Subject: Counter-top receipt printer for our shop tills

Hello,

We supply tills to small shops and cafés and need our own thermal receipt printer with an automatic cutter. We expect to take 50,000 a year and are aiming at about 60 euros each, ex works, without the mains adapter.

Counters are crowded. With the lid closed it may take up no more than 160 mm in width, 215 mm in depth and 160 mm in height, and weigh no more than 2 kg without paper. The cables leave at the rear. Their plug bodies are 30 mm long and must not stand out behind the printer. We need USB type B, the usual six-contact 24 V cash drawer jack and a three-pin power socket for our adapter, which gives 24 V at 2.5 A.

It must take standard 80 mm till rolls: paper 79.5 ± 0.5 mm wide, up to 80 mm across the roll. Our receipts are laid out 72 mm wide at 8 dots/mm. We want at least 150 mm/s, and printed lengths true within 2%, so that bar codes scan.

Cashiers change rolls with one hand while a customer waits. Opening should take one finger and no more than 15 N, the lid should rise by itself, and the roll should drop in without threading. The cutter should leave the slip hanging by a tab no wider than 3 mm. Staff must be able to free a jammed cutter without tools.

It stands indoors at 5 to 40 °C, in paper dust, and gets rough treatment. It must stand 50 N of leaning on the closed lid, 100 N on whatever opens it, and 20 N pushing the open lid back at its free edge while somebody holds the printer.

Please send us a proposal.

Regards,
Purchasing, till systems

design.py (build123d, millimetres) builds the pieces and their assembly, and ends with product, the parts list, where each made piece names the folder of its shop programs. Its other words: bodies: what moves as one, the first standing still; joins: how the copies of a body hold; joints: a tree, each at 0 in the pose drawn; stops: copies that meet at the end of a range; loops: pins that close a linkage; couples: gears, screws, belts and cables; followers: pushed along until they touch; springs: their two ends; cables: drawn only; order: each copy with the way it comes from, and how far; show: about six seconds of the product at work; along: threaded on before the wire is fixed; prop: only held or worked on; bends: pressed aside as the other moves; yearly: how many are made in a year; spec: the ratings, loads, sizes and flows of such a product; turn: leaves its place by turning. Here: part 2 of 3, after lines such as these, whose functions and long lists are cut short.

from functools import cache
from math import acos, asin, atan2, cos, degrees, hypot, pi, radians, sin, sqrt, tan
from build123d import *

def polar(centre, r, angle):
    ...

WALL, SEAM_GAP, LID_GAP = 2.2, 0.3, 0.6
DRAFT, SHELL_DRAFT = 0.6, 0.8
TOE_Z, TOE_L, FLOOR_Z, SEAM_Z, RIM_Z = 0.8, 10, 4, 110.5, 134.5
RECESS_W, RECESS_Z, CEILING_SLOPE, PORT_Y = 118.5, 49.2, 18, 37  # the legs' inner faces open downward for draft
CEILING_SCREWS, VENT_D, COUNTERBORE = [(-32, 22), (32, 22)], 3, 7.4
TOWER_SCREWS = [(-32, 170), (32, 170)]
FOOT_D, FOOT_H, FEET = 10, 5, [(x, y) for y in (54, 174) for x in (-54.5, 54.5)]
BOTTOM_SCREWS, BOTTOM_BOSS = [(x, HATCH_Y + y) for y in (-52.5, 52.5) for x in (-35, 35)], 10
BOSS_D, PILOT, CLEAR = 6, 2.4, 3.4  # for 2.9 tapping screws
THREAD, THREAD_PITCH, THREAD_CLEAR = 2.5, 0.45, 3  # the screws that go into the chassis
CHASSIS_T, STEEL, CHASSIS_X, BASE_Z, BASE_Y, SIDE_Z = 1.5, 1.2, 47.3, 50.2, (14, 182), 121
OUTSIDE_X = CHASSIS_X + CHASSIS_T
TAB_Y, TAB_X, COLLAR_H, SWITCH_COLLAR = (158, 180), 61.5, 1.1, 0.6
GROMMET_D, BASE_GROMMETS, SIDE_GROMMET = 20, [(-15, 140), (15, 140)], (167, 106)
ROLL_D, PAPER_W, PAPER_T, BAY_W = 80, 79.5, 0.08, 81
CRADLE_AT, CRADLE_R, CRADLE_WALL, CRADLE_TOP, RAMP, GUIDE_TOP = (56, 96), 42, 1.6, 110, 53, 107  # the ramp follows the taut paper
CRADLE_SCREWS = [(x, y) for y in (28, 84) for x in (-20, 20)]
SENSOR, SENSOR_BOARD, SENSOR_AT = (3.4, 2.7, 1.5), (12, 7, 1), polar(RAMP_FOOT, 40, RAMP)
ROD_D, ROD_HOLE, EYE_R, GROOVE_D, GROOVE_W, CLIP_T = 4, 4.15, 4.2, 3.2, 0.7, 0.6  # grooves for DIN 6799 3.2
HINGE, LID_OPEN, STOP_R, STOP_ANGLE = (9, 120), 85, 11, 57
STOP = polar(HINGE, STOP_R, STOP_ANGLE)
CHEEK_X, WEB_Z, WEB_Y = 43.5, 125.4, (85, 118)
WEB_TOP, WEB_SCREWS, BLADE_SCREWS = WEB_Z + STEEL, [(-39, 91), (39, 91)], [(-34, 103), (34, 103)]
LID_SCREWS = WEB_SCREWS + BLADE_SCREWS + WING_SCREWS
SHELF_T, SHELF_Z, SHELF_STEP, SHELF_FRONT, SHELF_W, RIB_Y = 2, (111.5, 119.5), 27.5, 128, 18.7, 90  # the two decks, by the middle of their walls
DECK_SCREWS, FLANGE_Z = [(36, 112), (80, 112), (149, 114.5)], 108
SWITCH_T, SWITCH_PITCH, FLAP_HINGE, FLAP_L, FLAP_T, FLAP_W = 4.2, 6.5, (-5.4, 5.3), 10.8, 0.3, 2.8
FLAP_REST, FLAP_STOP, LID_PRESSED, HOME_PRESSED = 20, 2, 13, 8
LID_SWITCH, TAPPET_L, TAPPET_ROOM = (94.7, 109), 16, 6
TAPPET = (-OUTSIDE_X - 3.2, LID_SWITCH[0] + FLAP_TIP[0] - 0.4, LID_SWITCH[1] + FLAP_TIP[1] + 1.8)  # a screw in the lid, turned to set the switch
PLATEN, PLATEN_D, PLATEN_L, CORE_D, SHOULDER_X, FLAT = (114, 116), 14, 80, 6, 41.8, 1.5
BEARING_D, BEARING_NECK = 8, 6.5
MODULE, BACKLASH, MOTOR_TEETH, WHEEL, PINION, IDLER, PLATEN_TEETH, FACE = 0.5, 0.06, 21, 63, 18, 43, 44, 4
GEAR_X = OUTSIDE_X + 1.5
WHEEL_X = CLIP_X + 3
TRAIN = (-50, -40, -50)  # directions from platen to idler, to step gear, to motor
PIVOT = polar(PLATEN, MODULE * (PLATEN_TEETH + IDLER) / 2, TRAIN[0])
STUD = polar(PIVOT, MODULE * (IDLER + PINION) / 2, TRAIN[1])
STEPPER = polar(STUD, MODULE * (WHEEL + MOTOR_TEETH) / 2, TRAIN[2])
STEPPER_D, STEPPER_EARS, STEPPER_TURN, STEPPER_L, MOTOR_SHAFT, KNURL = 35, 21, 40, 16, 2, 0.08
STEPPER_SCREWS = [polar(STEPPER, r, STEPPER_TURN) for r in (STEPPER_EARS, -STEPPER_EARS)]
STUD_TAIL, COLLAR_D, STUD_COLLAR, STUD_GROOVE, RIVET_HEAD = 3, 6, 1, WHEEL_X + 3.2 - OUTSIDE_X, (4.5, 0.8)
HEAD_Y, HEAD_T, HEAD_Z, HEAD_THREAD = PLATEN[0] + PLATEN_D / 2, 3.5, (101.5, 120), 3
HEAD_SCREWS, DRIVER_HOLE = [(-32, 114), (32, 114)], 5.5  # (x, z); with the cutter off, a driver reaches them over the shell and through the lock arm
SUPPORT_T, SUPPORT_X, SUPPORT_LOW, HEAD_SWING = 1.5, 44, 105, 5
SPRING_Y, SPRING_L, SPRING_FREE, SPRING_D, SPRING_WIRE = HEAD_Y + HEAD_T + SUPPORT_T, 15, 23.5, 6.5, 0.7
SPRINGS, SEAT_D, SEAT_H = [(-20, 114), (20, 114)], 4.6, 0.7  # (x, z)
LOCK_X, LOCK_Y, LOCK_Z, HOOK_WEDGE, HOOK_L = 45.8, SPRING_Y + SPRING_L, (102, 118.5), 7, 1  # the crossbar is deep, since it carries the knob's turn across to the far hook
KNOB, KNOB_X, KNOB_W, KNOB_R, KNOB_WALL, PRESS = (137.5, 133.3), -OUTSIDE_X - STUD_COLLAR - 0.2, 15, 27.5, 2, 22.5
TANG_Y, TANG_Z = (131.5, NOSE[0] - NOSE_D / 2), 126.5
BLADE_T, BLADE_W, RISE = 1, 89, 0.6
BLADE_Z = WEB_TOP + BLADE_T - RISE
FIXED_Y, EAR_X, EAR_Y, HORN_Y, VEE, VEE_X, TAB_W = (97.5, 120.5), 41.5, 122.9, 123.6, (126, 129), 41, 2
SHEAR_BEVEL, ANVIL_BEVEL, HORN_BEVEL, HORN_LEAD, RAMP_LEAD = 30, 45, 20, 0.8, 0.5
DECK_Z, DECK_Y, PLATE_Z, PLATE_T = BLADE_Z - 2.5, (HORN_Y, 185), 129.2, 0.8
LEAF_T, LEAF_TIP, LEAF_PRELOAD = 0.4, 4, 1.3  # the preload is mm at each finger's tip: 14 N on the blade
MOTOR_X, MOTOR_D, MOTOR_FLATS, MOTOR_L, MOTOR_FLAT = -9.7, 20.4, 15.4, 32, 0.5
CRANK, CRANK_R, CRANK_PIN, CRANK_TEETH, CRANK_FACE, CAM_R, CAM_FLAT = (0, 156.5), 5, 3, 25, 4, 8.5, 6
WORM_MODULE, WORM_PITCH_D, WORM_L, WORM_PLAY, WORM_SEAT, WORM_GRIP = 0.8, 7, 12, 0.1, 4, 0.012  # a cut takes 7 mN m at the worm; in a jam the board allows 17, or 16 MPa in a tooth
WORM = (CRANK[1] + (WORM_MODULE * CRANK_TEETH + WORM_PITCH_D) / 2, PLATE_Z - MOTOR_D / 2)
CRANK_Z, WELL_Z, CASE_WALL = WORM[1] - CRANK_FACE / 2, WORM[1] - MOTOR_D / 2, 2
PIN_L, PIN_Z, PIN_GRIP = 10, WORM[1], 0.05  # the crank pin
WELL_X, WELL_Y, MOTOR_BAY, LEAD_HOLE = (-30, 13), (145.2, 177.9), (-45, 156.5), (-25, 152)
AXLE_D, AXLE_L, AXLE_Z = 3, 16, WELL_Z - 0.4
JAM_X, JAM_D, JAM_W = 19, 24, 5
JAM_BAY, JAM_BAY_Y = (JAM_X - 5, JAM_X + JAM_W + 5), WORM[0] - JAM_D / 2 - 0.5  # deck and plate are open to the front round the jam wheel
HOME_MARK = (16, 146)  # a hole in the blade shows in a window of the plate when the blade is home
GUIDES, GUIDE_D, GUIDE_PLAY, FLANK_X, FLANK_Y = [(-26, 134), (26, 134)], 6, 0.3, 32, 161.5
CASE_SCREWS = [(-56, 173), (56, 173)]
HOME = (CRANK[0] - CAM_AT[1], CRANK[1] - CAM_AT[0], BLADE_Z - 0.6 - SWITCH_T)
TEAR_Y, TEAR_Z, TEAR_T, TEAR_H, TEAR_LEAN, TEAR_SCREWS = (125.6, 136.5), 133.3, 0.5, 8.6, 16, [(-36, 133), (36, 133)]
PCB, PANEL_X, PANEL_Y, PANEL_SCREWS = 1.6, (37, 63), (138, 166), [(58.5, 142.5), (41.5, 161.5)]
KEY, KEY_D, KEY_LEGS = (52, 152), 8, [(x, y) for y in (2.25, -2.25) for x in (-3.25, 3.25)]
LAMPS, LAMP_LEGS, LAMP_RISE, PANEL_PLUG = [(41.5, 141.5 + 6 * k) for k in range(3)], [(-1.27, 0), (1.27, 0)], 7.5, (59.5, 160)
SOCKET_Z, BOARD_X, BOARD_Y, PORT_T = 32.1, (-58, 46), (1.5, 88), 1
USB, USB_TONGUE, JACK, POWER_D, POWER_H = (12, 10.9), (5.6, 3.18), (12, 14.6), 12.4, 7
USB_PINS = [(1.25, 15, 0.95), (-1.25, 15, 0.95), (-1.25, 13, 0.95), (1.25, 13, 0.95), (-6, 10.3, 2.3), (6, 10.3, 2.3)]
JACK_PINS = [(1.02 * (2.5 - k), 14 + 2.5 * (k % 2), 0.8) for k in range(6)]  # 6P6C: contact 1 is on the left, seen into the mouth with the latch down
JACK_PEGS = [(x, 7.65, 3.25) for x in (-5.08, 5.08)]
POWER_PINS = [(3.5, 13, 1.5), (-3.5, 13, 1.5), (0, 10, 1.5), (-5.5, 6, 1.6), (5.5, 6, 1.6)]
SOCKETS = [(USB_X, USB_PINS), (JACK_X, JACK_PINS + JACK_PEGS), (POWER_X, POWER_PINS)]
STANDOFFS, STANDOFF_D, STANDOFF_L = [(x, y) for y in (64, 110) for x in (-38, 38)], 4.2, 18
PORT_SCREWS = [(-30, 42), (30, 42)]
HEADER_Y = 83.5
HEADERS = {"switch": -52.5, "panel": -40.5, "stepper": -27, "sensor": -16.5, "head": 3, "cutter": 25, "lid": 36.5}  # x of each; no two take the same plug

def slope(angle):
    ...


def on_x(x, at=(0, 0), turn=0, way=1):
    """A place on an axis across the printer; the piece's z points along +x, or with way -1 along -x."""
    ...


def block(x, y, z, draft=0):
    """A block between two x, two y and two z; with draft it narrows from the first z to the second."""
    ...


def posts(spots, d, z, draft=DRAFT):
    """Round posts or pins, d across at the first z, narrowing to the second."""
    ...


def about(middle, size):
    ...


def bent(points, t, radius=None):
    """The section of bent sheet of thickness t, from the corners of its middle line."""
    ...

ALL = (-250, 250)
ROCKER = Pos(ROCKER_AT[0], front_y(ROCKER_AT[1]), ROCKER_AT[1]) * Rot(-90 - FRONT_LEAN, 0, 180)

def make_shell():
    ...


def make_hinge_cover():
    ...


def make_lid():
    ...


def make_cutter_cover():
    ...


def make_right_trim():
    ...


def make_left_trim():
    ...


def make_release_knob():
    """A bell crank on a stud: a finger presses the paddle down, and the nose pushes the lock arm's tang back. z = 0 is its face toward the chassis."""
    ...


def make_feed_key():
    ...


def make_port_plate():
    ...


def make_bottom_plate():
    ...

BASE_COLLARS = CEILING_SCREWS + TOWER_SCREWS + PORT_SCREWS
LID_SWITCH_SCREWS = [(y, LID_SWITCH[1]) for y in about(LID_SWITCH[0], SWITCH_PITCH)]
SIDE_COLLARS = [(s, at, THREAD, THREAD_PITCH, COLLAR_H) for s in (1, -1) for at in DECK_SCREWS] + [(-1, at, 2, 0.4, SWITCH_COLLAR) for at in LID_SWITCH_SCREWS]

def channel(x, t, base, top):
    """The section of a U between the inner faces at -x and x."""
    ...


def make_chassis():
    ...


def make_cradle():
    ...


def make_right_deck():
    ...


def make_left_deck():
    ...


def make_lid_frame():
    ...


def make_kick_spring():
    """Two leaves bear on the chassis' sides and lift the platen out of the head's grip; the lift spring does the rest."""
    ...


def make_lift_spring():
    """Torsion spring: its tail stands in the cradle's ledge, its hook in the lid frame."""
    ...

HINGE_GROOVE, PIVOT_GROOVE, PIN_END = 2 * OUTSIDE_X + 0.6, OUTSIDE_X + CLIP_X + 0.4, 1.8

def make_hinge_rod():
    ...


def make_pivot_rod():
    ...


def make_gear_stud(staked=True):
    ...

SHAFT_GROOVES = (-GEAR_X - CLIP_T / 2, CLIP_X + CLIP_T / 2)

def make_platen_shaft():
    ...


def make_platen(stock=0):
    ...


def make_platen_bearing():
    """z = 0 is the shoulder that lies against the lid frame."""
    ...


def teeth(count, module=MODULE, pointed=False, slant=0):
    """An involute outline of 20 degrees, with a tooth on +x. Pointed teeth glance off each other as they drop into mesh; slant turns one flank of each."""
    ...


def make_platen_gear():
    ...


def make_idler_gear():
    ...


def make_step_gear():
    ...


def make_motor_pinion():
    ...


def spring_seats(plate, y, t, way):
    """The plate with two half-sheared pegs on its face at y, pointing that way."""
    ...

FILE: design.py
def make_head_support():
    face, ear = SPRING_Y - SUPPORT_T, PIVOT[0] + EYE_R
    with BuildPart() as support:
        with BuildSketch(Plane.XY.offset(SUPPORT_LOW)):
            add(channel(SUPPORT_X, SUPPORT_T, face + SUPPORT_T / 2, ear))
        extrude(amount=HEAD_Z[1] - SUPPORT_LOW)
        with BuildSketch(Plane.YZ.offset(SUPPORT_X), Plane.YZ.offset(-SUPPORT_X - SUPPORT_T)):
            Polygon(PIVOT, (ear, PIVOT[1]), (ear, SUPPORT_LOW), (PIVOT[0], SUPPORT_LOW), align=None)
            with Locations(PIVOT):
                Circle(EYE_R)
                Circle(ROD_HOLE / 2, mode=Mode.SUBTRACT)
        extrude(amount=SUPPORT_T)
        with BuildSketch(Plane.XZ.offset(-face)), Locations(*HEAD_SCREWS):
            Circle(1.2)
        extrude(amount=-SUPPORT_T, mode=Mode.SUBTRACT)
    return spring_seats(support.part, SPRING_Y, SUPPORT_T, 1)

def make_lock_arm():
    root, throat = LOCK_Y - STEEL, BEARING_D / 2 + 0.02
    heel = polar(PLATEN, throat, TRAIN[0] + 180 + HOOK_WEDGE)  # the hook's face wedges the bearing down, too flat for a pull on the lid to open it
    lip = polar(heel, HOOK_L, TRAIN[0] + 90 + HOOK_WEDGE)
    y, z = PLATEN
    with BuildPart() as arm:
        with BuildSketch(Plane.XY.offset(LOCK_Z[0])):
            add(channel(LOCK_X, STEEL, LOCK_Y + STEEL / 2, root - 1))
        extrude(amount=LOCK_Z[1] - LOCK_Z[0])
        with BuildSketch(Plane.YZ.offset(LOCK_X), Plane.YZ.offset(-LOCK_X - STEEL)):
            Polygon((root - 1, LOCK_Z[0]), (root - 1, LOCK_Z[1]), (TANG_Y[0], LOCK_Z[1]), (y + 12, z - throat - 0.4), (y - 1, z - throat - 0.4),
                    polar(PLATEN, throat, 235), heel, lip, (lip[0] - 0.2, lip[1] + 1), (y - 6, z + 12), (y - 9, z + 12), (y - 10.5, z), (y - 8, z - 8),
                    polar(PIVOT, EYE_R, 235), polar(PIVOT, EYE_R, -30), align=None)
            with Locations(PLATEN):
                Circle(throat, mode=Mode.SUBTRACT)
            with Locations(PIVOT):
                Circle(EYE_R)
                Circle(ROD_HOLE / 2, mode=Mode.SUBTRACT)
        extrude(amount=STEEL)
        add(block((-LOCK_X - STEEL, -LOCK_X), TANG_Y, (LOCK_Z[1], TANG_Z)))  # tang for the release knob
        with BuildSketch(Plane.XZ.offset(-LOCK_Y)), Locations(*HEAD_SCREWS):
            Circle(DRIVER_HOLE / 2)
        extrude(amount=-STEEL, mode=Mode.SUBTRACT)
    return spring_seats(arm.part, LOCK_Y, STEEL, -1)


def make_head_spring():
    with BuildPart() as spring:
        with BuildSketch():
            Circle(SPRING_D / 2)
            Circle(SPRING_D / 2 - SPRING_WIRE, mode=Mode.SUBTRACT)
        extrude(amount=SPRING_L)
    return spring.part


# Cutter

def well(grow=0):
    """The room under the deck for crank wheel and switch, and its bay for the motor."""
    return Part() + [block((x - grow, WELL_X[1] + grow), (y - grow, WELL_Y[1] + grow), (BLADE_Z, WELL_Z - grow), DRAFT) for x, y in ((WELL_X[0], WELL_Y[0]), MOTOR_BAY)]


def jam_bay():
    with BuildSketch() as bay, Locations((JAM_BAY[0], JAM_BAY_Y)):
        RectangleRounded(JAM_BAY[1] - JAM_BAY[0], 2 * JAM_D, 2, align=Align.MIN)
    return bay.sketch


def make_cutter_case():
    half, (rear, front), (right, ear) = BLADE_W / 2, DECK_Y, (PANEL_X[1], KNOB[0] + KNOB_R + 1.5)
    nest = WORM[0] - MOTOR_FLATS / 2 - 0.95
    pegs = [(HOME[0], y) for y in about(HOME[1], SWITCH_PITCH)]
    with BuildPart() as case:
        with BuildSketch(Plane.XY.offset(DECK_Z)):
            Polygon((-half, rear), (half, rear), (half, PANEL_Y[0] - 2), (right, PANEL_Y[0] - 2), (right, front), (-TAB_X, front), (-TAB_X, ear), (-half, ear), align=None)
            add(jam_bay(), mode=Mode.SUBTRACT)
        extrude(amount=BLADE_Z - DECK_Z)
        add(well(CASE_WALL))
        add(well(), mode=Mode.SUBTRACT)
        add(posts(GUIDES, GUIDE_D, (BLADE_Z, PLATE_Z - LEAF_T), 0))
        add(posts([(s * (FLANK_X + 2 + GUIDE_PLAY / 2), FLANK_Y - 2 * CRANK_R - 1) for s in (1, -1)], 4, (BLADE_Z, PLATE_Z), 0))  # they keep the blade square
        add(posts(CASE_SCREWS, 7.5, (BLADE_Z, PLATE_Z)))
        add(posts(GUIDES + PANEL_SCREWS, BOSS_D, (DECK_Z, DECK_Z - 5.5)))
        add(posts([CRANK], 7, (WELL_Z, CRANK_Z - 0.1)))
        add(posts([CRANK], AXLE_D + 0.02, (AXLE_Z, CRANK_Z), 0), mode=Mode.SUBTRACT)
        add(block(about(MOTOR_X + 1.1, 2), (nest, WELL_Y[1] + 1), (WELL_Z, WELL_Z + 4.5), DRAFT))  # the motor's nest
        add(block((MOTOR_BAY[0] - 1, MOTOR_X - MOTOR_L - 0.1), (nest, WELL_Y[1] + 1), (WELL_Z, WELL_Z + 2.5), DRAFT))
        add(block((MOTOR_X - MOTOR_L + 2, MOTOR_X - 3), about(nest, 1.9), (WELL_Z, WORM[1]), DRAFT))
        add(block(about(HOME[0], 2.6), (HOME[1] - 5, nest), (WELL_Z, HOME[2]), DRAFT))
        add(posts(pegs, 1.9, (HOME[2], HOME[2] + 3), 0))
        add(block((WELL_X[1] - 1, JAM_X), about(WORM[0], MOTOR_SHAFT + 0.3), (BLADE_Z, WORM[1] - 1.2), DRAFT), mode=Mode.SUBTRACT)  # bearing of the worm's shaft
        with BuildSketch(Plane.XY.offset(PLATE_Z)):
            for spots, d in ((GUIDES + PANEL_SCREWS, PILOT + 0.1), (CASE_SCREWS, THREAD_CLEAR), ([LEAD_HOLE], 8)):
                with Locations(*spots):
                    Circle(d / 2)
            for at, size in ((LAMPS[1], (5, 15)), (KEY, (9, 8))):
                with Locations(at):
                    RectangleRounded(*size, 1)
        extrude(amount=-25, mode=Mode.SUBTRACT)
    return case.part


def make_cutter_plate():
    with BuildPart() as plate:
        with BuildSketch() as plan:
            half, rear, step, front = PANEL_X[0] - 0.5, GUIDES[0][1] - 5, PANEL_Y[1] + 1.5, DECK_Y[1] - 2.5
            Polygon((0, rear), (half, rear), (half, step), (TAB_X, step), (TAB_X, front), (0, front), align=None)
            mirror(about=Plane.YZ)
            add(jam_bay(), mode=Mode.SUBTRACT)
            fillet([v for v in plan.vertices() if abs(v.X) > half - 1 or v.X > 1 and v.Y > step], 2)
            for spots, d in ((GUIDES, CLEAR), (CASE_SCREWS, THREAD_CLEAR), ([HOME_MARK], 4)):
                with Locations(*spots):
                    Circle(d / 2, mode=Mode.SUBTRACT)
        extrude(amount=PLATE_T)
    return plate.part

def make_blade_spring():
    """Two fingers reach in from the guide posts and press the blade down."""
    x, y = GUIDES[1]
    root, level, (rear, front) = x - GUIDE_D / 2, PLATE_Z - LEAF_T / 2, about(y, 9)
    with BuildPart() as leaf:
        with BuildSketch(Plane.XY.offset(PLATE_Z - LEAF_T)):
            Polygon((0, front + 1.5), (root + 1, front + 1.5), (root + 1, rear), (x + 4.5, rear), (x + 4.5, front + 4.5), (0, front + 4.5), align=None)
        extrude(amount=LEAF_T)
        with BuildSketch(Plane.XZ.offset(-y)):
            add(bent([(x, level), (root, level), (LEAF_TIP, BLADE_Z + BLADE_T + LEAF_T / 2 - 0.02)], LEAF_T, 4 * LEAF_T))
        extrude(amount=front - y, both=True)
        add(posts([(x, y)], CLEAR, (BLADE_Z, PLATE_Z), 0), mode=Mode.SUBTRACT)
        mirror(about=Plane.YZ)
    return leaf.part


def bevel(a, b, z, angle):
    """What the wheel takes off along the edge from a to b: the metal lies to the left and rises from z (falls, with a negative angle)."""
    way = Vector(*b) - Vector(*a)
    with BuildPart() as wedge:
        with BuildSketch(Plane((*a, z), x_dir=(-way.Y, way.X, 0), z_dir=way)):
            Polygon((-1, -slope(angle)), (4, 4 * slope(angle)), (-1, 4 * slope(angle)), align=None)
        extrude(amount=way.length)
    return wedge.part


SHEAR_EDGES = [((-VEE_X, VEE[0]), (0, VEE[1])), ((0, VEE[1]), (VEE_X, VEE[0]))]
HORN_EDGE, EAR_EDGE = [((-s * (BLADE_W / 2 + 1), y), (s * (BLADE_W / 2 + 1), y)) for s, y in ((1, HORN_Y), (-1, EAR_Y))]
MOVING_BEVELS = [(edge, 0, SHEAR_BEVEL) for edge in SHEAR_EDGES] + [(HORN_EDGE, HORN_LEAD, -HORN_BEVEL)]
FIXED_BEVELS = [(((EAR_X, FIXED_Y[1]), (-EAR_X, FIXED_Y[1])), BLADE_T, -ANVIL_BEVEL), (EAR_EDGE, BLADE_T - RAMP_LEAD, HORN_BEVEL)]


def make_moving_blade(ground=True):
    half, yoke, (x, y) = BLADE_W / 2, CRANK[1] + CRANK_R, GUIDES[1]
    with BuildPart() as blade:
        with BuildSketch():
            Polygon((0, VEE[1]), (VEE_X, VEE[0]), (VEE_X, HORN_Y), (half, HORN_Y), (half, y + 1), (FLANK_X, y + 4), (FLANK_X, FLANK_Y), (x, FLANK_Y),
                    (x - 2, FLANK_Y - 3), (8.8, FLANK_Y - 3), (8.8, yoke + 5), (0, yoke + 5), align=None)
            with Locations((x, y + CRANK_R)):
                SlotCenterToCenter(2 * CRANK_R + 1, GUIDE_D + GUIDE_PLAY, 90, mode=Mode.SUBTRACT)
            mirror(about=Plane.YZ)
            with Locations((0, VEE[1])):
                SlotOverall(8, TAB_W, 90, mode=Mode.SUBTRACT)  # leaves the receipt hanging by a tab
            with Locations((0, yoke)):
                SlotCenterToCenter(2 * CRANK_R + 0.6, CRANK_PIN + 0.2, mode=Mode.SUBTRACT)
            with Locations(HOME_MARK):
                Circle(1.5, mode=Mode.SUBTRACT)
        extrude(amount=BLADE_T)
        if ground:
            add([bevel(*edge, z, angle) for edge, z, angle in MOVING_BEVELS], mode=Mode.SUBTRACT)
    return blade.part


def make_fixed_blade(ground=True):
    with BuildPart() as blade:
        with BuildSketch() as plan:
            (rear, edge), half = FIXED_Y, BLADE_W / 2
            Polygon((0, rear), (half, rear), (half, EAR_Y), (EAR_X, EAR_Y), (EAR_X, edge), (0, edge), align=None)
            mirror(about=Plane.YZ)
            fillet(plan.vertices().group_by(Axis.Y)[0], 2)
            with Locations(*BLADE_SCREWS):
                Circle(CLEAR / 2, mode=Mode.SUBTRACT)
        extrude(amount=BLADE_T)
        if ground:
            add([bevel(*edge, z, angle) for edge, z, angle in FIXED_BEVELS], mode=Mode.SUBTRACT)
    return blade.part


def make_tear_bar():
    """It passes under the cutter cover's rear wall and leans up to the exit, where its teeth stand just over the cover."""
    count, pitch, level = 28, 3, TEAR_Z + TEAR_T / 2
    tip = polar((TEAR_Y[0], level), TEAR_H, 90 + TEAR_LEAN)
    with BuildPart() as bar:
        with BuildSketch(Plane.YZ):
            add(bent([(TEAR_Y[1], level), (TEAR_Y[0], level), tip], TEAR_T, 6 * TEAR_T))
        extrude(amount=count * pitch / 2, both=True)
        with BuildSketch(Plane((0, *tip), (1, 0, 0), (0, *polar((0, 0), 1, TEAR_LEAN)))), GridLocations(pitch, 0, count + 1, 1):
            Rectangle(2, 2, rotation=45)
        extrude(amount=TEAR_T, both=True, mode=Mode.SUBTRACT)
        add(posts(TEAR_SCREWS, 2.5, (TEAR_Z, TEAR_Z + TEAR_T), 0), mode=Mode.SUBTRACT)
    return bar.part


def make_crank_wheel():
    """A worm wheel under the home switch's cam. The driven flanks slant at the worm's lead angle; the idle ones are straight, so that it leaves a plain mould."""
    top, twist = BLADE_Z - 0.3 - CRANK_Z, degrees(2 * CRANK_FACE / WORM_PITCH_D / CRANK_TEETH)
    with BuildPart() as wheel:
        for z, slant in ((0, -twist / 2), (CRANK_FACE, twist / 2)):
            with BuildSketch(Plane.XY.offset(z)):
                add(teeth(CRANK_TEETH, WORM_MODULE, slant=slant), rotation=90)
        loft(ruled=True)
        add(posts([(0, 0)], 2 * CAM_R + 0.1, (CRANK_FACE, top), 1))
        add(block((-2 * CAM_R, -CAM_FLAT), ALL, (top, CRANK_FACE), 1), mode=Mode.SUBTRACT)  # the flat lets the home switch go
        add(posts([(0, 0)], 2 * CAM_R - 3.6, (0, top - 2), 1) - block((-2 * CAM_R, 1.5 - CAM_FLAT), ALL, (top, CRANK_FACE - 2), 1), mode=Mode.SUBTRACT)
        add([posts([(0, y)], 6.2, (top - 1, 0)) for y in (0, CRANK_R)])  # hub, and boss of the crank pin
        add(posts([(0, 0)], AXLE_D + 0.15, (0, top - 2), 0), mode=Mode.SUBTRACT)
        add(posts([(0, CRANK_R)], CRANK_PIN - PIN_GRIP, (top, PIN_Z - CRANK_Z), 0), mode=Mode.SUBTRACT)
    return wheel.part


LEAD, WORM_R, WORM_ROOT = pi * WORM_MODULE, WORM_PITCH_D / 2 + WORM_MODULE, WORM_PITCH_D / 2 - 1.25 * WORM_MODULE
WORM_MOUTH = 0.3


def worm_gap(r):
    return LEAD / 2 + WORM_PLAY + 2 * (r - WORM_PITCH_D / 2) * slope(20)


def make_worm():
    with BuildPart() as turn:
        with BuildSketch(Plane.XZ):
            Polygon(*[(r, s * worm_gap(r) / 2) for r, s in ((WORM_ROOT, -1), (WORM_R + 0.1, -1), (WORM_R + 0.1, 1), (WORM_ROOT, 1))], align=None)
        sweep(path=Edge.make_helix(LEAD, LEAD, WORM_R), is_frenet=True)
    with BuildPart() as worm:
        Cylinder(WORM_R, WORM_L, rotation=(0, 0, 90))
        for k in range(-3, 3):
            add(Pos(0, 0, k * LEAD) * turn.part, mode=Mode.SUBTRACT)
        with Locations((0, 0, WORM_L / 2)):
            CounterSinkHole(MOTOR_SHAFT / 2, MOTOR_SHAFT / 2 + WORM_MOUTH, WORM_L, 90)  # this end goes on first
    return worm.part


def make_jam_wheel():
    with BuildPart() as wheel:
        with BuildSketch():
            Circle(JAM_D / 2)
            with PolarLocations(JAM_D / 2, 20):
                Circle(0.8, mode=Mode.SUBTRACT)
        extrude(amount=JAM_W)
        with BuildSketch(Plane.XY.offset(2)):
            Circle(JAM_D / 2 - 2.6)
            Circle(3, mode=Mode.SUBTRACT)
        extrude(amount=JAM_W, mode=Mode.SUBTRACT)
        add(posts([(0, 0)], MOTOR_SHAFT - 0.02, (0, JAM_W), 0) - block((MOTOR_FLAT, 2), ALL, ALL), mode=Mode.SUBTRACT)
    return wheel.part


# Boards

BOARD_HOLES = [(-x, y - PORT_Y) for x, y in STANDOFFS]


def bare_board(x, y, holes):
    with BuildPart() as board:
        with BuildSketch():
            with Locations((sum(x) / 2, sum(y) / 2)):
                Rectangle(x[1] - x[0], y[1] - y[0])
            for u, v, d in holes:
                with Locations((u, v)):
                    Circle(d / 2, mode=Mode.SUBTRACT)
        extrude(amount=PCB)
    return board.part


def make_main_board():
    return bare_board(BOARD_X, BOARD_Y, [(*at, 3.2) for at in BOARD_HOLES] + [(u - x, v, d) for x, pins in SOCKETS for u, v, d in pins])


def make_panel_board():
    legs = [(x + u, y + v, 0.9) for x, y in LAMPS for u, v in LAMP_LEGS] + [(KEY[0] + u, KEY[1] + v, 1) for u, v in KEY_LEGS]
    return bare_board(PANEL_X, PANEL_Y, [(*at, 3.2) for at in PANEL_SCREWS] + legs)


# Bought parts

def legs(pins):
    return [posts([(x, y)], d - 0.2, (0.5, -3), 0) for x, y, d in pins]


def usb_mouth():
    """USB type B: 8.45 x 7.78, with two corners cut."""
    with BuildPart() as mouth:
        with BuildSketch(Plane.XZ) as section, Locations((0, USB[1] / 2)):
            Rectangle(8.45, 7.78)
            chamfer(section.vertices().group_by(Axis.Y)[-1], 1.5)
        extrude(amount=-9)
    return mouth.part


def make_usb_shell():
    with BuildPart() as shell:
        add(block(about(0, USB[0]), (0, 16.3), (0, USB[1])))
        add(usb_mouth() + block(about(0, USB_TONGUE[0]), (0, 14), about(USB[1] / 2, USB_TONGUE[1])), mode=Mode.SUBTRACT)
        for x in (-4.6, 4.6):
            add(block(about(x, 0.3), (0, 1), about(USB[1] / 2 - 0.5, 3.6)), mode=Mode.SUBTRACT)  # slits of the side springs
        add(legs(USB_PINS))
    return shell.part


def make_usb_tongue():
    with BuildPart() as tongue:
        add(block(about(0, USB_TONGUE[0]), (0.6, 14), about(USB[1] / 2, USB_TONGUE[1])))
        with Locations((0, 5, USB[1] / 2)), Locations(*[(x, 0, z) for x in (-1.25, 1.25) for z in about(0, USB_TONGUE[1])]):
            Box(1.2, 7.6, 0.6, mode=Mode.SUBTRACT)
    return tongue.part


def make_drawer_jack():
    """6P6C modular jack for a plug of 9.65, contacts at 1.02."""
    with BuildPart() as jack:
        add(block(about(0, JACK[0]), (0, 18), (0, JACK[1])))
        for width, top in ((9.85, 10.3), (6.4, 12), (4.2, 13.6)):
            add(block(about(0, width), (0, 12), (3.4, top)), mode=Mode.SUBTRACT)
        with GridLocations(1.02, 0, 6, 1):
            add(block(about(0, 0.6), (0, 12), (1.2, 3.4)), mode=Mode.SUBTRACT)
            add(block(about(0, 0.4), (12, 16), (1.2, 1.6)), mode=Mode.SUBTRACT)
        add(legs(JACK_PINS + JACK_PEGS))
    return jack.part


def make_jack_contact():
    with BuildPart() as wire:
        with BuildSketch(Plane.YZ):
            add(bent([(16, 1.4), (0.5, 1.4), (0.5, 2.9), (11.5, 7)], 0.4, 0.3))
        extrude(amount=0.2, both=True)
    return wire.part


def make_power_socket():
    """Three-pin power DIN socket."""
    with BuildPart() as socket:
        add(block(about(0, 14), (BOARD_Y[0], 15), (0, 2 * POWER_H)))
        with BuildSketch(Plane.XZ), Locations((0, POWER_H)):
            Circle(POWER_D / 2)
        extrude(amount=-2)
        with BuildSketch(Plane.XZ), Locations((0, POWER_H)):
            Circle(5.4)
            Circle(4.3, mode=Mode.SUBTRACT)
            with Locations((0, -4), (0, 4)):
                Rectangle(2.8, 1.8)  # keyways
            with Locations((-4, 0), (4, 0)):
                Rectangle(1.6, 2.4)
            with Locations((1.2, -1.6), (1.6, 1.2), (-1.8, 0.6)):
                Circle(0.8)
        extrude(amount=-9, mode=Mode.SUBTRACT)
        add(legs(POWER_PINS))
    return socket.part


def make_power_shield():
    with BuildPart() as shield:
        with BuildSketch(Plane.XZ.offset(-0.2)), Locations((0, POWER_H)):
            Circle(5.4)
            Circle(5.05, mode=Mode.SUBTRACT)
            Rectangle(0.8, 6, align=(Align.CENTER, Align.MIN), mode=Mode.SUBTRACT)
        extrude(amount=-8.8)
    return shield.part


def make_thermal_head():
    with BuildPart() as head:
        add(block(about(0, PLATEN_L), (HEAD_Y, HEAD_Y + HEAD_T), HEAD_Z))
        chamfer(head.edges().filter_by(Axis.X).group_by(Axis.Y)[0], 0.6)
        add(block(about(0, 28), (HEAD_Y + HEAD_T, HEAD_Y + HEAD_T + 4), (HEAD_Z[0] + 0.3, SUPPORT_LOW - 0.3)))  # connector
        with BuildSketch(Plane.XZ.offset(-HEAD_Y - HEAD_T)), Locations(*HEAD_SCREWS):
            Circle(1)
        extrude(amount=HEAD_THREAD, mode=Mode.SUBTRACT)
    return head.part


def make_stepper():
    ears = [(-STEPPER_EARS, 0), (STEPPER_EARS, 0)]
    with BuildPart() as motor:
        add(posts([(0, 0)], STEPPER_D, (0, -STEPPER_L), 0))
        with BuildSketch():
            SlotCenterToCenter(2 * STEPPER_EARS, 7)
        extrude(amount=-1)
        add(posts(ears, THREAD + 1.5, (0, -THREAD), 0))
        add(posts(ears, THREAD, (0, -THREAD), 0), mode=Mode.SUBTRACT)
        add(posts([(0, 0)], 10, (0, 1.5), 0))
        add(block(about(0, 10), about(-STEPPER_D / 2 - 1, 4), (-12, -4)))  # terminal block
        Cylinder(MOTOR_SHAFT / 2 + 0.03, 20, mode=Mode.SUBTRACT)
    return motor.part


def knurled(d, ends, zone, ribs):
    """A shaft with straight ribs rolled up over one zone; they bite into the bore that is pressed on."""
    with BuildPart() as shaft:
        add(posts([(0, 0)], d, ends, 0))
        chamfer(shaft.edges().filter_by(GeomType.CIRCLE), 0.2)
        add(posts([polar((0, 0), (d + KNURL - 0.4) / 2, 360 * k / ribs) for k in range(ribs)], 0.4, zone, 0))
    return shaft.part


def make_stepper_shaft():
    end = WHEEL_X + FACE - 0.4 - CHASSIS_X
    return knurled(MOTOR_SHAFT, (-10, end), (end - FACE, end - 0.6), 12)


def make_cutter_motor():
    with BuildPart() as motor:
        with BuildSketch():
            Circle(MOTOR_D / 2)
            Rectangle(MOTOR_FLATS, MOTOR_D, mode=Mode.INTERSECT)
        extrude(amount=-MOTOR_L)
        add(posts([(0, 0)], 6, (0, 1.6), 0))
        add(posts([(0, 0)], 10, (0, -MOTOR_L - 2), 0))
        for x in (-3, 3):
            add(block(about(x, 1.6), (6.5, 6.9), (-MOTOR_L, -MOTOR_L - 2.5)))
        Cylinder(MOTOR_SHAFT / 2 + 0.03, 3 * MOTOR_L, mode=Mode.SUBTRACT)
    return motor.part


def make_cutter_shaft():
    """Its rear end stands out of the motor and takes the press. The worm slides on until its last 4 mm meet the knurled seat."""
    start, flat = -MOTOR_X - WORM_L / 2, (JAM_X - MOTOR_X, JAM_X + JAM_W - MOTOR_X)
    seat = (start, start + WORM_SEAT)
    return knurled(MOTOR_SHAFT, (-MOTOR_L - 2.5, flat[1]), seat, 12) + posts([(0, 0)], MOTOR_SHAFT + WORM_GRIP, seat, 0) - block((MOTOR_FLAT, 2), ALL, flat)


def make_microswitch():
    with BuildPart() as case:
        add(block(about(0, 12.8), (-1.5, 5), (0, SWITCH_T)))
        add(posts([(x, 0) for x in about(0, SWITCH_PITCH)], 2, (0, SWITCH_T), 0), mode=Mode.SUBTRACT)
        add(posts([FLAP_HINGE], 1.3, about(SWITCH_T / 2, FLAP_W + 0.2), 0), mode=Mode.SUBTRACT)
        with GridLocations(5.08, 0, 3, 1):
            add(block(about(0, 0.5), (-5, -1.5), about(SWITCH_T / 2, 1.2)))
    return case.part


def make_switch_lever():
    width = about(SWITCH_T / 2, FLAP_W)
    return posts([(0, 0)], 1.2, width, 0) + block((0, FLAP_L), about(0, FLAP_T), width)


def make_power_switch():
    with BuildPart() as housing:
        add(block(about(0, 21), about(0, 15), (0, 2)))
        fillet(housing.edges().filter_by(Axis.Z), 1)
        add(block(about(0, 18.9), about(0, 12.7), (0, -12.5)))
        with BuildSketch(Plane.XZ):  # snap wedges
            Polygon((9.4, -1.4), (10.15, -2.9), (9.4, -8), align=None)
            mirror(about=Plane.YZ)
        extrude(amount=2.9, both=True)
        add(block(about(0, 16.9), about(0, 11.3), (2, -4.6)), mode=Mode.SUBTRACT)
        with Locations(Location((0, 0, 1), (90, 0, 0))):
            Cylinder(0.65, 12.2, mode=Mode.SUBTRACT)
        for x in (0, 7):
            add(block(about(x, 0.8), about(0, 4.8), (-12.5, -20)))
    return housing.part


def make_rocker():
    with BuildPart() as rocker:
        with BuildSketch(Plane.XZ):
            Circle(8.3)
            Polygon((0, 1.3), (8.3, 2.8), (8.3, -2), (-8.3, -2), (-8.3, 2.8), align=None, mode=Mode.INTERSECT)
        extrude(amount=5.5, both=True)
        Cylinder(0.6, 12.1, rotation=(90, 0, 0))
    return rocker.part


def make_feed_switch():
    with BuildPart() as body:
        add(block(about(0, 6), about(0, 6), (0, 3.5)))
        add(posts([(0, 0)], 3.7, (2.2, 3.5), 0), mode=Mode.SUBTRACT)
        add(legs([(*at, 1) for at in KEY_LEGS]))
    return body.part


def make_feed_button():
    with BuildPart() as button:
        add(posts([(0, 0)], 3.5, (2.7, 4.3), 0))
        add(block(about(0, 2.4), about(0, 2.4), (4.3, 7.3)))
    return button.part


def make_lamp():
    with BuildPart() as lamp:
        add(posts([(0, 0)], 3, (0, LAMP_RISE + 4.2), 0))
        fillet(lamp.edges().group_by(Axis.Z)[-1], 1.4)
        add(posts([(0, 0)], 3.8, (0, LAMP_RISE), 0))
        add(legs([(*at, 0.9) for at in LAMP_LEGS]))
    return lamp.part


def make_paper_sensor():
    """The sensor on its own small board, whose face is z = 0."""
    return Part() + [block(about(0, w), about(0, h), (0, s * t)) for s, (w, h, t) in ((1, SENSOR), (-1, SENSOR_BOARD))]


def make_grommet():
    r = GROMMET_D / 2
    with BuildPart() as grommet:
        with BuildSketch(Plane.XZ):  # a flange above the panel, a barb below it
            Polygon((r - 2.5, 2), (r + 2.5, 2), (r + 2.5, 0), (r, 0), (r, -CHASSIS_T), (r + 0.8, -CHASSIS_T), (r - 1, -CHASSIS_T - 2.5), (r - 2.5, -CHASSIS_T - 2.5), align=None)
        revolve(axis=Axis.Z)
    return grommet.part


def make_screw(d, length):
    head, high = {2: (4, 1.6), 2.2: (4.2, 1.8), 2.5: (5, 2.1), 2.9: (5.5, 2.4), 3: (5.6, 2.4)}[d]
    with BuildPart() as screw:
        add(posts([(0, 0)], head, (0, high), 0))
        fillet(screw.edges().group_by(Axis.Z)[-1], high / 2)
        with Locations((0, 0, high)), PolarLocations(0, 2, angular_range=180):
            Box(head / 2, d / 5, high, mode=Mode.SUBTRACT)
        add(posts([(0, 0)], d, (0, -length), 0))
    return screw.part


def make_e_clip():
    with BuildPart() as clip:
        with BuildSketch():
            Circle(3.5)
            Circle(GROOVE_D / 2, mode=Mode.SUBTRACT)
            Polygon((0.5, -1.2), (4, -2.2), (4, 2.2), (0.5, 1.2), align=None, mode=Mode.SUBTRACT)
        extrude(amount=CLIP_T)
    return clip.part


def make_standoff():
    return posts([(0, 0)], STANDOFF_D, (0, STANDOFF_L), 0) - posts([(0, 0)], 3, (0, STANDOFF_L), 0)


def make_crank_axle():
    return knurled(AXLE_D, (0, AXLE_L), (0.6, AXLE_L / 2), 6)


def make_crank_pin():
    with BuildPart() as dowel:
        add(posts([(0, 0)], CRANK_PIN, (0, PIN_L), 0))
        chamfer(dowel.edges().filter_by(GeomType.CIRCLE), 0.2)
    return dowel.part


def make_foot():
    with BuildPart() as foot:
        add(posts([(0, 0)], FOOT_D, (0, -FOOT_H), 9))
        fillet(foot.edges().group_by(Axis.Z)[0], 1)
    return foot.part


def make_paper_roll():
    centre = (CRADLE_AT[0], CRADLE_AT[1] - CRADLE_R + ROLL_D / 2)
    with BuildPart() as roll:
        with BuildSketch(Plane.YZ):
            Polygon(*[polar(at, d / 2 + s * PAPER_T, 270 + RAMP) for at, d, s in ((centre, ROLL_D, 0), (PLATEN, PLATEN_D, 1), (PLATEN, PLATEN_D, 0), (centre, ROLL_D, -1))], align=None)
            with Locations(centre):
                Circle(ROLL_D / 2)
                Circle(6, mode=Mode.SUBTRACT)
        extrude(amount=PAPER_W / 2, both=True)
    return roll.part


RECEIPT_L = 45


def make_receipt():
    sheet, cut = (HEAD_Y - PAPER_T, HEAD_Y), about(BLADE_Z + BLADE_T - RECEIPT_L, 2.6)
    return block(about(0, PAPER_W), sheet, (PLATEN[1] - RECEIPT_L - 2, BLADE_Z - 0.2)) - [block((s * (TAB_W / 2 - 0.2), s * PAPER_W), ALL, cut) for s in (1, -1)]


def meshed(turn, driver, driven, direction):
    """How far a wheel is turned to mesh with one that is turned by turn."""
    return direction + 180 + 180 / driven - (turn - direction) * driver / driven


IDLER_TURN = meshed(0, PLATEN_TEETH, IDLER, TRAIN[0])
STEP_TURN = meshed(IDLER_TURN, IDLER, PINION, TRAIN[1])
PINION_TURN = meshed(STEP_TURN, WHEEL, MOTOR_TEETH, TRAIN[2])

UP, FORWARD = Rot(180, 0, 0), Rot(-90, 0, 0)  # a screw driven from below; a piece whose z points forward
BOARD = Pos(0, PORT_Y, SOCKET_Z + PCB) * Rot(0, 180, 0)
USB_AT, JACK_AT, POWER_AT = [BOARD * Pos(-x, 0, PCB) for x, _ in SOCKETS]
LID_SWITCH_AT = on_x(-OUTSIDE_X - SWITCH_T, LID_SWITCH)
HOME_AT = Pos(HOME) * Pos(0, 0, SWITCH_T) * Rot(180, 0, -90)
STEPPER_AT, MOTOR_AT = on_x(CHASSIS_X, STEPPER, STEPPER_TURN), on_x(MOTOR_X, WORM)
PANEL_Z, ON_RAMP = BLADE_Z + PCB, Pos(0, *polar(SENSOR_AT, CRADLE_WALL, RAMP - 90)) * Rot(RAMP, 0, 0)

if __name__ == "__main__":
    rod, stud, bearing, spring, clip, lamp = make_hinge_rod(), make_gear_stud(), make_platen_bearing(), make_head_spring(), make_e_clip(), make_lamp()
    switch, lever, standoff, foot, contact, grommet = make_microswitch(), make_switch_lever(), make_standoff(), make_foot(), make_jack_contact(), make_grommet()
    m2x4, m2x6, m25x4, m25x5, m25x8, m3x6 = [make_screw(*size) for size in ((2, 4), (2, 6), (THREAD, 4), (THREAD, 5), (THREAD, 8), (3, 6))]
    tapping, small_tapping = make_screw(2.9, 9.5), make_screw(2.2, 5)
    assembly = Compound(children=[
        make_shell(),  # Shell-1
        make_hinge_cover(),  # Hinge cover-1
        make_lid(),  # Lid-1
        make_cutter_cover(),  # Cutter cover-1
        Location() * make_right_trim(),  # Right trim-1
        make_left_trim(),  # Left trim-1
        make_port_plate(),  # Port plate-1
        Pos(0, 0, FLOOR_Z) * make_bottom_plate(),  # Bottom plate-1
        *[Pos(*at, FOOT_H) * foot for at in FEET],  # Foot
        ROCKER * make_power_switch(),  # Power switch-1
        ROCKER * Pos(0, 0, 1) * Rot(0, -10, 0) * make_rocker(),  # Rocker-1
        make_chassis(),  # Chassis-1
        *[Pos(*at, BASE_Z + CHASSIS_T) * grommet for at in BASE_GROMMETS],  # Grommet
        on_x(OUTSIDE_X, SIDE_GROMMET) * grommet,  # Grommet-3
        make_cradle(),  # Cradle-1
        ON_RAMP * make_paper_sensor(),  # Paper sensor-1
        on_x(OUTSIDE_X) * make_right_deck(),  # Right deck-1
        on_x(-OUTSIDE_X) * make_left_deck(),  # Left deck-1
        make_lid_frame(),  # Lid frame-1
        make_lift_spring(),  # Lift spring-1
        make_kick_spring(),  # Kick spring-1
        *[on_x(-OUTSIDE_X, at) * rod for at in (HINGE, STOP)],  # Hinge rod
        on_x(-OUTSIDE_X, PIVOT) * make_pivot_rod(),  # Pivot rod-1
        LID_SWITCH_AT * switch,  # Lid switch-1
        LID_SWITCH_AT * Location(FLAP_HINGE, LID_PRESSED) * lever,  # Lid switch lever-1
        on_x(0, PLATEN) * make_platen_shaft(),  # Platen shaft-1
        on_x(0, PLATEN) * make_platen(),  # Platen-1
        *[on_x(s * (CHEEK_X + STEEL), PLATEN, way=s) * bearing for s in (1, -1)],  # Platen bearing
        on_x(GEAR_X, PLATEN) * make_platen_gear(),  # Platen gear-1
        on_x(GEAR_X, PIVOT, IDLER_TURN) * make_idler_gear(),  # Idler gear-1
        on_x(WHEEL_X, STUD, STEP_TURN) * make_step_gear(),  # Step gear-1
        on_x(OUTSIDE_X, STUD) * stud,  # Gear stud-1
        on_x(-OUTSIDE_X, KNOB, way=-1) * stud,  # Gear stud-2
        on_x(WHEEL_X - 0.4, STEPPER, PINION_TURN) * make_motor_pinion(),  # Motor pinion-1
        STEPPER_AT * make_stepper(),  # Stepper-1
        STEPPER_AT * make_stepper_shaft(),  # Stepper shaft-1
        make_thermal_head(),  # Thermal head-1
        make_head_support(),  # Head support-1
        make_lock_arm(),  # Lock arm-1
        *[Pos(x, SPRING_Y, z) * FORWARD * spring for x, z in SPRINGS],  # Head spring
        on_x(KNOB_X) * make_release_knob(),  # Release knob-1
        make_cutter_case(),  # Cutter case-1
        Pos(0, 0, PLATE_Z) * make_cutter_plate(),  # Cutter plate-1
        make_blade_spring(),  # Blade spring-1
        Pos(0, 0, BLADE_Z) * make_moving_blade(),  # Moving blade-1
        Pos(0, 0, WEB_TOP) * make_fixed_blade(),  # Fixed blade-1
        make_tear_bar(),  # Tear bar-1
        Pos(*CRANK, CRANK_Z) * make_crank_wheel(),  # Crank wheel-1
        Pos(CRANK[0], CRANK[1] + CRANK_R, PIN_Z) * make_crank_pin(),  # Crank pin-1
        Pos(*CRANK, AXLE_Z) * make_crank_axle(),  # Crank axle-1
        on_x(0, WORM, 180, way=-1) * make_worm(),  # Worm-1
        on_x(JAM_X, WORM) * make_jam_wheel(),  # Jam wheel-1
        MOTOR_AT * make_cutter_motor(),  # Cutter motor-1
        MOTOR_AT * make_cutter_shaft(),  # Cutter shaft-1
        HOME_AT * switch,  # Home switch-1
        HOME_AT * Location(FLAP_HINGE, FLAP_REST) * lever,  # Home switch lever-1
        Pos(0, 0, BLADE_Z) * make_panel_board(),  # Panel board-1
        Pos(*KEY, PANEL_Z) * make_feed_switch(),  # Feed switch-1
        Pos(*KEY, PANEL_Z) * make_feed_button(),  # Feed button-1
        Pos(*KEY, PANEL_Z + 7.3) * make_feed_key(),  # Feed key-1
        Pos(*LAMPS[0], PANEL_Z) * lamp,  # Power lamp-1
        *[Pos(*at, PANEL_Z) * lamp for at in LAMPS[1:]],  # Warning lamp
        BOARD * make_main_board(),  # Main board-1
        USB_AT * make_usb_shell(),  # USB socket-1
        USB_AT * make_usb_tongue(),  # USB tongue-1
        JACK_AT * make_drawer_jack(),  # Drawer jack-1
        *[JACK_AT * Pos(x, 0) * contact for x, _, _ in JACK_PINS],  # Jack contact
        POWER_AT * make_power_socket(),  # Power socket-1
        POWER_AT * make_power_shield(),  # Power shield-1
        *[Pos(*at, BASE_Z + CHASSIS_T) * UP * standoff for at in STANDOFFS],  # Standoff
        *[on_x(HINGE_GROOVE - OUTSIDE_X, at, -30) * clip for at in (HINGE, STOP)],  # E-clip
        *[on_x(x - CLIP_T / 2, PLATEN, 180) * clip for x in SHAFT_GROOVES],  # E-clip
        on_x(PIVOT_GROOVE - OUTSIDE_X, PIVOT, -90) * clip,  # E-clip-5
        on_x(OUTSIDE_X + STUD_GROOVE, STUD, -90) * clip,  # E-clip-6
        on_x(-OUTSIDE_X - STUD_GROOVE, KNOB, -90, way=-1) * clip,  # E-clip-7
        *[Pos(*at, BASE_Z - WALL) * UP * m25x5 for at in CEILING_SCREWS + TOWER_SCREWS],  # Shell screw
        *[on_x(s * (OUTSIDE_X + SHELF_T), at, way=s) * m25x5 for s in (1, -1) for at in DECK_SCREWS],  # Deck screw
        *[Pos(*at, BASE_Z - PORT_T) * UP * m25x4 for at in PORT_SCREWS],  # Port screw
        *[Pos(*at, SOCKET_Z) * UP * m3x6 for at in STANDOFFS],  # Board screw
        *[Pos(x, SPRING_Y, z) * FORWARD * m2x4 for x, z in HEAD_SCREWS],  # Head screw
        *[on_x(OUTSIDE_X, at) * m25x4 for at in STEPPER_SCREWS],  # Stepper screw
        *[Pos(*at, PLATE_Z + PLATE_T) * m25x8 for at in CASE_SCREWS],  # Case screw
        *[on_x(-OUTSIDE_X - SWITCH_T, at, way=-1) * m2x6 for at in LID_SWITCH_SCREWS],  # Switch screw
        *[Pos(*at, FLOOR_Z) * UP * tapping for at in BOTTOM_SCREWS],  # Bottom screw
        *[Pos(*at, BASE_Z) * UP * tapping for at in CRADLE_SCREWS],  # Cradle screw
        *[Pos(*at, WEB_Z) * UP * tapping for at in LID_SCREWS],  # Lid screw
        *[Pos(*at, PLATE_Z + PLATE_T) * tapping for at in GUIDES],  # Plate screw
        *[Pos(*at, PANEL_Z) * tapping for at in PANEL_SCREWS],  # Panel screw
        *[Pos(*at, TEAR_Z) * UP * small_tapping for at in TEAR_SCREWS],  # Tear screw
        Pos(TAPPET) * UP * make_screw(2.2, TAPPET_L),  # Tappet screw-1
        make_paper_roll(),  # Paper roll-1
        make_receipt(),  # Receipt-1
    ])


# The product

def copies(name, *numbers):
    return [f"{name}-{k}" for k in (numbers if len(numbers) > 1 else range(1, numbers[0] + 1))]


def made(name, material, finish, **more):
    return {name: {"folder": name.lower().replace(" ", "_"), "material": material, "finish": finish, **more}}


def bought(what, material, grams, **finishes):
    """A unit that is sold as such; each word names one of its pieces."""
    return {name.replace("_", " "): {"bought": what, "material": material, "finish": finish, **({} if k else {"grams": grams})} for k, (name, finish) in enumerate(finishes.items())}


def tapped(d, pitch, ends):
    return [{"male": False, "d": d, "pitch": pitch, "from": a, "to": b} for a, b in ends]


def hinge(name, on, at, **more):
    return {"name": name, "type": "hinge", "on": on, "moves": name, "at": [0, *at], "axis": [1, 0, 0], **more}


def turning(name, place, span):
    """A switch's hinge, about the z of its place."""
    return {"name": name, "type": "hinge", "on": "frame", "moves": name, "at": spot(place, 0, 0, 0), "axis": list(place.z_axis.direction), "range": span}


def slide(name, at, axis, span, **more):
    return {"name": name, "type": "slide", "on": "frame", "moves": name, "at": at, "axis": axis, "range": span, **more}


def put(names, way, travel, **more):
    return {"put": [names] if isinstance(names, str) else names, "from": way, "travel": travel, **more}


def lead(header, way, d, colour, *points, body="frame"):
    """A lead from a part's terminal through these points, round the main board's front edge and up into its header."""
    x, y = -HEADERS[header] + way, PORT_Y + HEADER_Y
    path = [Vector(p) for p in (*points, (x, y + 12, SOCKET_Z - 6), (x, y + 5, SOCKET_Z - 14), (x, y, SOCKET_Z - 8), (x, y, SOCKET_Z))]
    ways = [((b - p).normalized() + (p - a).normalized()) if a != p != b else b - a for a, p, b in zip(path[:1] + path, path, path[1:] + path[-1:])]
    return {"d": d, "finish": colour + " plastic", "through": [[body if k == 0 else "frame", list(p), list(w.normalized())] for k, (p, w) in enumerate(zip(path, ways))]}


def cores(count):
    return [k - (count - 1) / 2 for k in range(count)]


def spot(place, *point):
    return tuple((place * Pos(*point)).position)


def down(grommet, x, y):
    """The way down through one of the grommets in the chassis' base, x and y off its middle."""
    return [(BASE_GROMMETS[grommet][0] + x, BASE_GROMMETS[grommet][1] + y, BASE_Z + z) for z in (8, -6)]


BLACK, ZINC, ACETAL, GALVANISED = "#2b2d31 plastic", "zinc steel", "acetal (POM)", "galvanised steel DX51D"
ABOVE, BELOW, LEFT, RIGHT, REAR, FRONT = [0, 0, 1], [0, 0, -1], [-1, 0, 0], [1, 0, 0], [0, -1, 0], [0, 1, 0]
PAIR, CUT, BLADE_LIFT = ((-1, "red"), (1, "black")), 360 * CRANK_TEETH, 1.2
STEPPER_NAME = "stepper motor 35 mm, 24 V, 7.5 degrees, bipolar, 0.4 A, 25 mN m pull-out, knurled shaft"

product = {
    "name": "Thermal receipt printer",
    "yearly": 50000,
    "pieces": {
        **{k: v for name in ("Shell", "Hinge cover", "Lid", "Cutter cover", "Cradle", "Right deck", "Left deck") for k, v in made(name, "ABS", BLACK).items()},
        **{k: v for name in ("Right trim", "Left trim", "Feed key") for k, v in made(name, "ABS", "#b4b7bd plastic").items()},
        **{k: v for name in ("Platen gear", "Step gear", "Crank wheel", "Jam wheel", "Platen bearing") for k, v in made(name, ACETAL, "white plastic").items()},
        **{k: v for name in ("Idler gear", "Motor pinion") for k, v in made(name, "PA6", "white plastic").items()},  # nylon runs against acetal
        **{k: v for name in ("Port plate", "Bottom plate", "Lid frame", "Lock arm", "Cutter plate") for k, v in made(name, GALVANISED, ZINC).items()},
        **{k: v for name in ("Hinge rod", "Pivot rod") for k, v in made(name, "cold-heading steel C10C", ZINC).items()},
        **made("Chassis", GALVANISED, ZINC, threads=tapped(THREAD, THREAD_PITCH, [((*at, BASE_Z), (*at, BASE_Z + CHASSIS_T + COLLAR_H)) for at in BASE_COLLARS]
                                                           + [((*at, DECK_Z), (*at, DECK_Z - CHASSIS_T - COLLAR_H)) for at in CASE_SCREWS])
               + [thread for s, at, d, pitch, h in SIDE_COLLARS for thread in tapped(d, pitch, [((s * OUTSIDE_X, *at), (s * (CHASSIS_X - h), *at))])]),
        **made("Release knob", ACETAL, "#b4b7bd plastic"),
        **made("Gear stud", "cold-heading steel C10C", ZINC, set=True),
        **made("Head support", "aluminium 5052-H32", "aluminium"),
        **made("Cutter case", "PA6-GF30", "black plastic"),
        **made("Platen", "silicone", "black rubber"),
        **made("Platen shaft", "stainless steel 303", "stainless steel"),
        **made("Worm", "brass C360", "brass"),
        **made("Moving blade", "stainless steel 420", "stainless steel"),
        **made("Fixed blade", "stainless steel 420", "stainless steel"),
        **made("Tear bar", "stainless spring steel 301", "stainless steel"),
        **made("Blade spring", "stainless spring steel 301", "stainless steel", flexible=True),
        **made("Kick spring", "stainless spring steel 301", "stainless steel", flexible=True),
        **made("Head spring", "spring steel", "blackened steel"),
        **made("Lift spring", "spring steel", "blackened steel"),
        **made("Main board", "FR4", "green"),
        **made("Panel board", "FR4", "green"),
        "Thermal head": {"bought": "thermal print head 24 V, 576 dots at 8 dots/mm, with thermistor", "material": "aluminium", "finish": "#8a8578 plastic", "grams": 15,
                         "threads": tapped(2, 0.4, [((x, HEAD_Y + HEAD_T, z), (x, HEAD_Y + HEAD_T - HEAD_THREAD, z)) for x, z in HEAD_SCREWS])},
        "Stepper": {"bought": STEPPER_NAME, "material": "steel", "finish": ZINC, "grams": 75,
                    "threads": tapped(THREAD, THREAD_PITCH, [((x, 0, 0), (x, 0, -THREAD)) for x in (-STEPPER_EARS, STEPPER_EARS)])},
        **bought(STEPPER_NAME, "steel", 0.5, Stepper_shaft="steel"),
        **bought("brushed DC motor 180, 24 V, 9000 rpm, 25 mN m stall, long knurled shaft with a flat", "steel", 32, Cutter_motor=ZINC, Cutter_shaft="steel"),
        **bought("long-stroke detector switch with a lever, 13 x 4, 0.1 A", "pbt", 0.5, Lid_switch="black plastic", Lid_switch_lever="stainless steel", Home_switch="black plastic", Home_switch_lever="stainless steel"),
        **bought("snap-in on-off rocker switch, 10 A", "pa66", 3, Power_switch="black plastic", Rocker="black plastic"),
        **bought("6 mm key switch with a square stem, 1.6 N", "pa6", 0.3, Feed_switch="black plastic", Feed_button="grey plastic"),
        **bought("green LED 3 mm on a spacer, 2 V 5 mA", "epoxy", 0.2, Power_lamp="green plastic"),
        **bought("red LED 3 mm on a spacer, 2 V 5 mA", "epoxy", 0.2, Warning_lamp="red plastic"),
        **bought("reflective photo sensor 3.4 x 2.7 on a board of 12 x 7, 3.3 V", "pc", 0.3, Paper_sensor="black plastic"),
        **bought("USB-B board socket, right angle", "brass", 3, USB_socket="nickel", USB_tongue="white plastic"),
        **bought("6P6C modular board jack, right angle", "pbt", 2.5, Drawer_jack="black plastic", Jack_contact="gold"),
        **bought("3-pin power DIN board socket, 24 V 5 A", "pbt", 4, Power_socket="black plastic", Power_shield="nickel"),
        **bought(f"push-in rubber grommet for a {GROMMET_D} mm hole in a {CHASSIS_T} mm panel", "rubber", 1.5, Grommet="black rubber"),
        **bought(f"hardened dowel pin {CRANK_PIN} m6 x {PIN_L}, steel, ISO 8734", "hardened steel, 60 HRC", 0.55, Crank_pin="ground steel"),

        **bought(f"grooved pin {AXLE_D} x {AXLE_L}, grooved over half its length", "steel", 0.9, Crank_axle="steel"),
        **{name + " screw": {"bought": size} for size, names in {  # the machine screws have a locking patch
            "ISO7045 M2x4": ("Head",), "ISO7045 M2x6": ("Switch",), "ISO7045 M2.5x4": ("Port", "Stepper"), "ISO7045 M2.5x5": ("Shell", "Deck"), "ISO7045 M2.5x8": ("Case",), "ISO7045 M3x6": ("Board",),
            "TAPPING 2.2x5": ("Tear",), f"TAPPING 2.2x{TAPPET_L}": ("Tappet",), "TAPPING 2.9x9.5": ("Bottom", "Cradle", "Lid", "Plate", "Panel")}.items() for name in names},
        "Standoff": {"bought": f"STANDOFF M3x{STANDOFF_L}"},
        "E-clip": {"bought": "DIN6799 3.2"},
        "Foot": {"bought": f"FOOT {FOOT_D}x{FOOT_H}", "finish": "light grey rubber"},
        "Paper roll": {"bought": "thermal paper roll 79.5 x 80", "material": "paper", "finish": "white plastic", "grams": 330, "prop": True},
        "Receipt": {"bought": "free end of the thermal paper", "material": "paper", "finish": "white plastic", "grams": 0.2},
    },
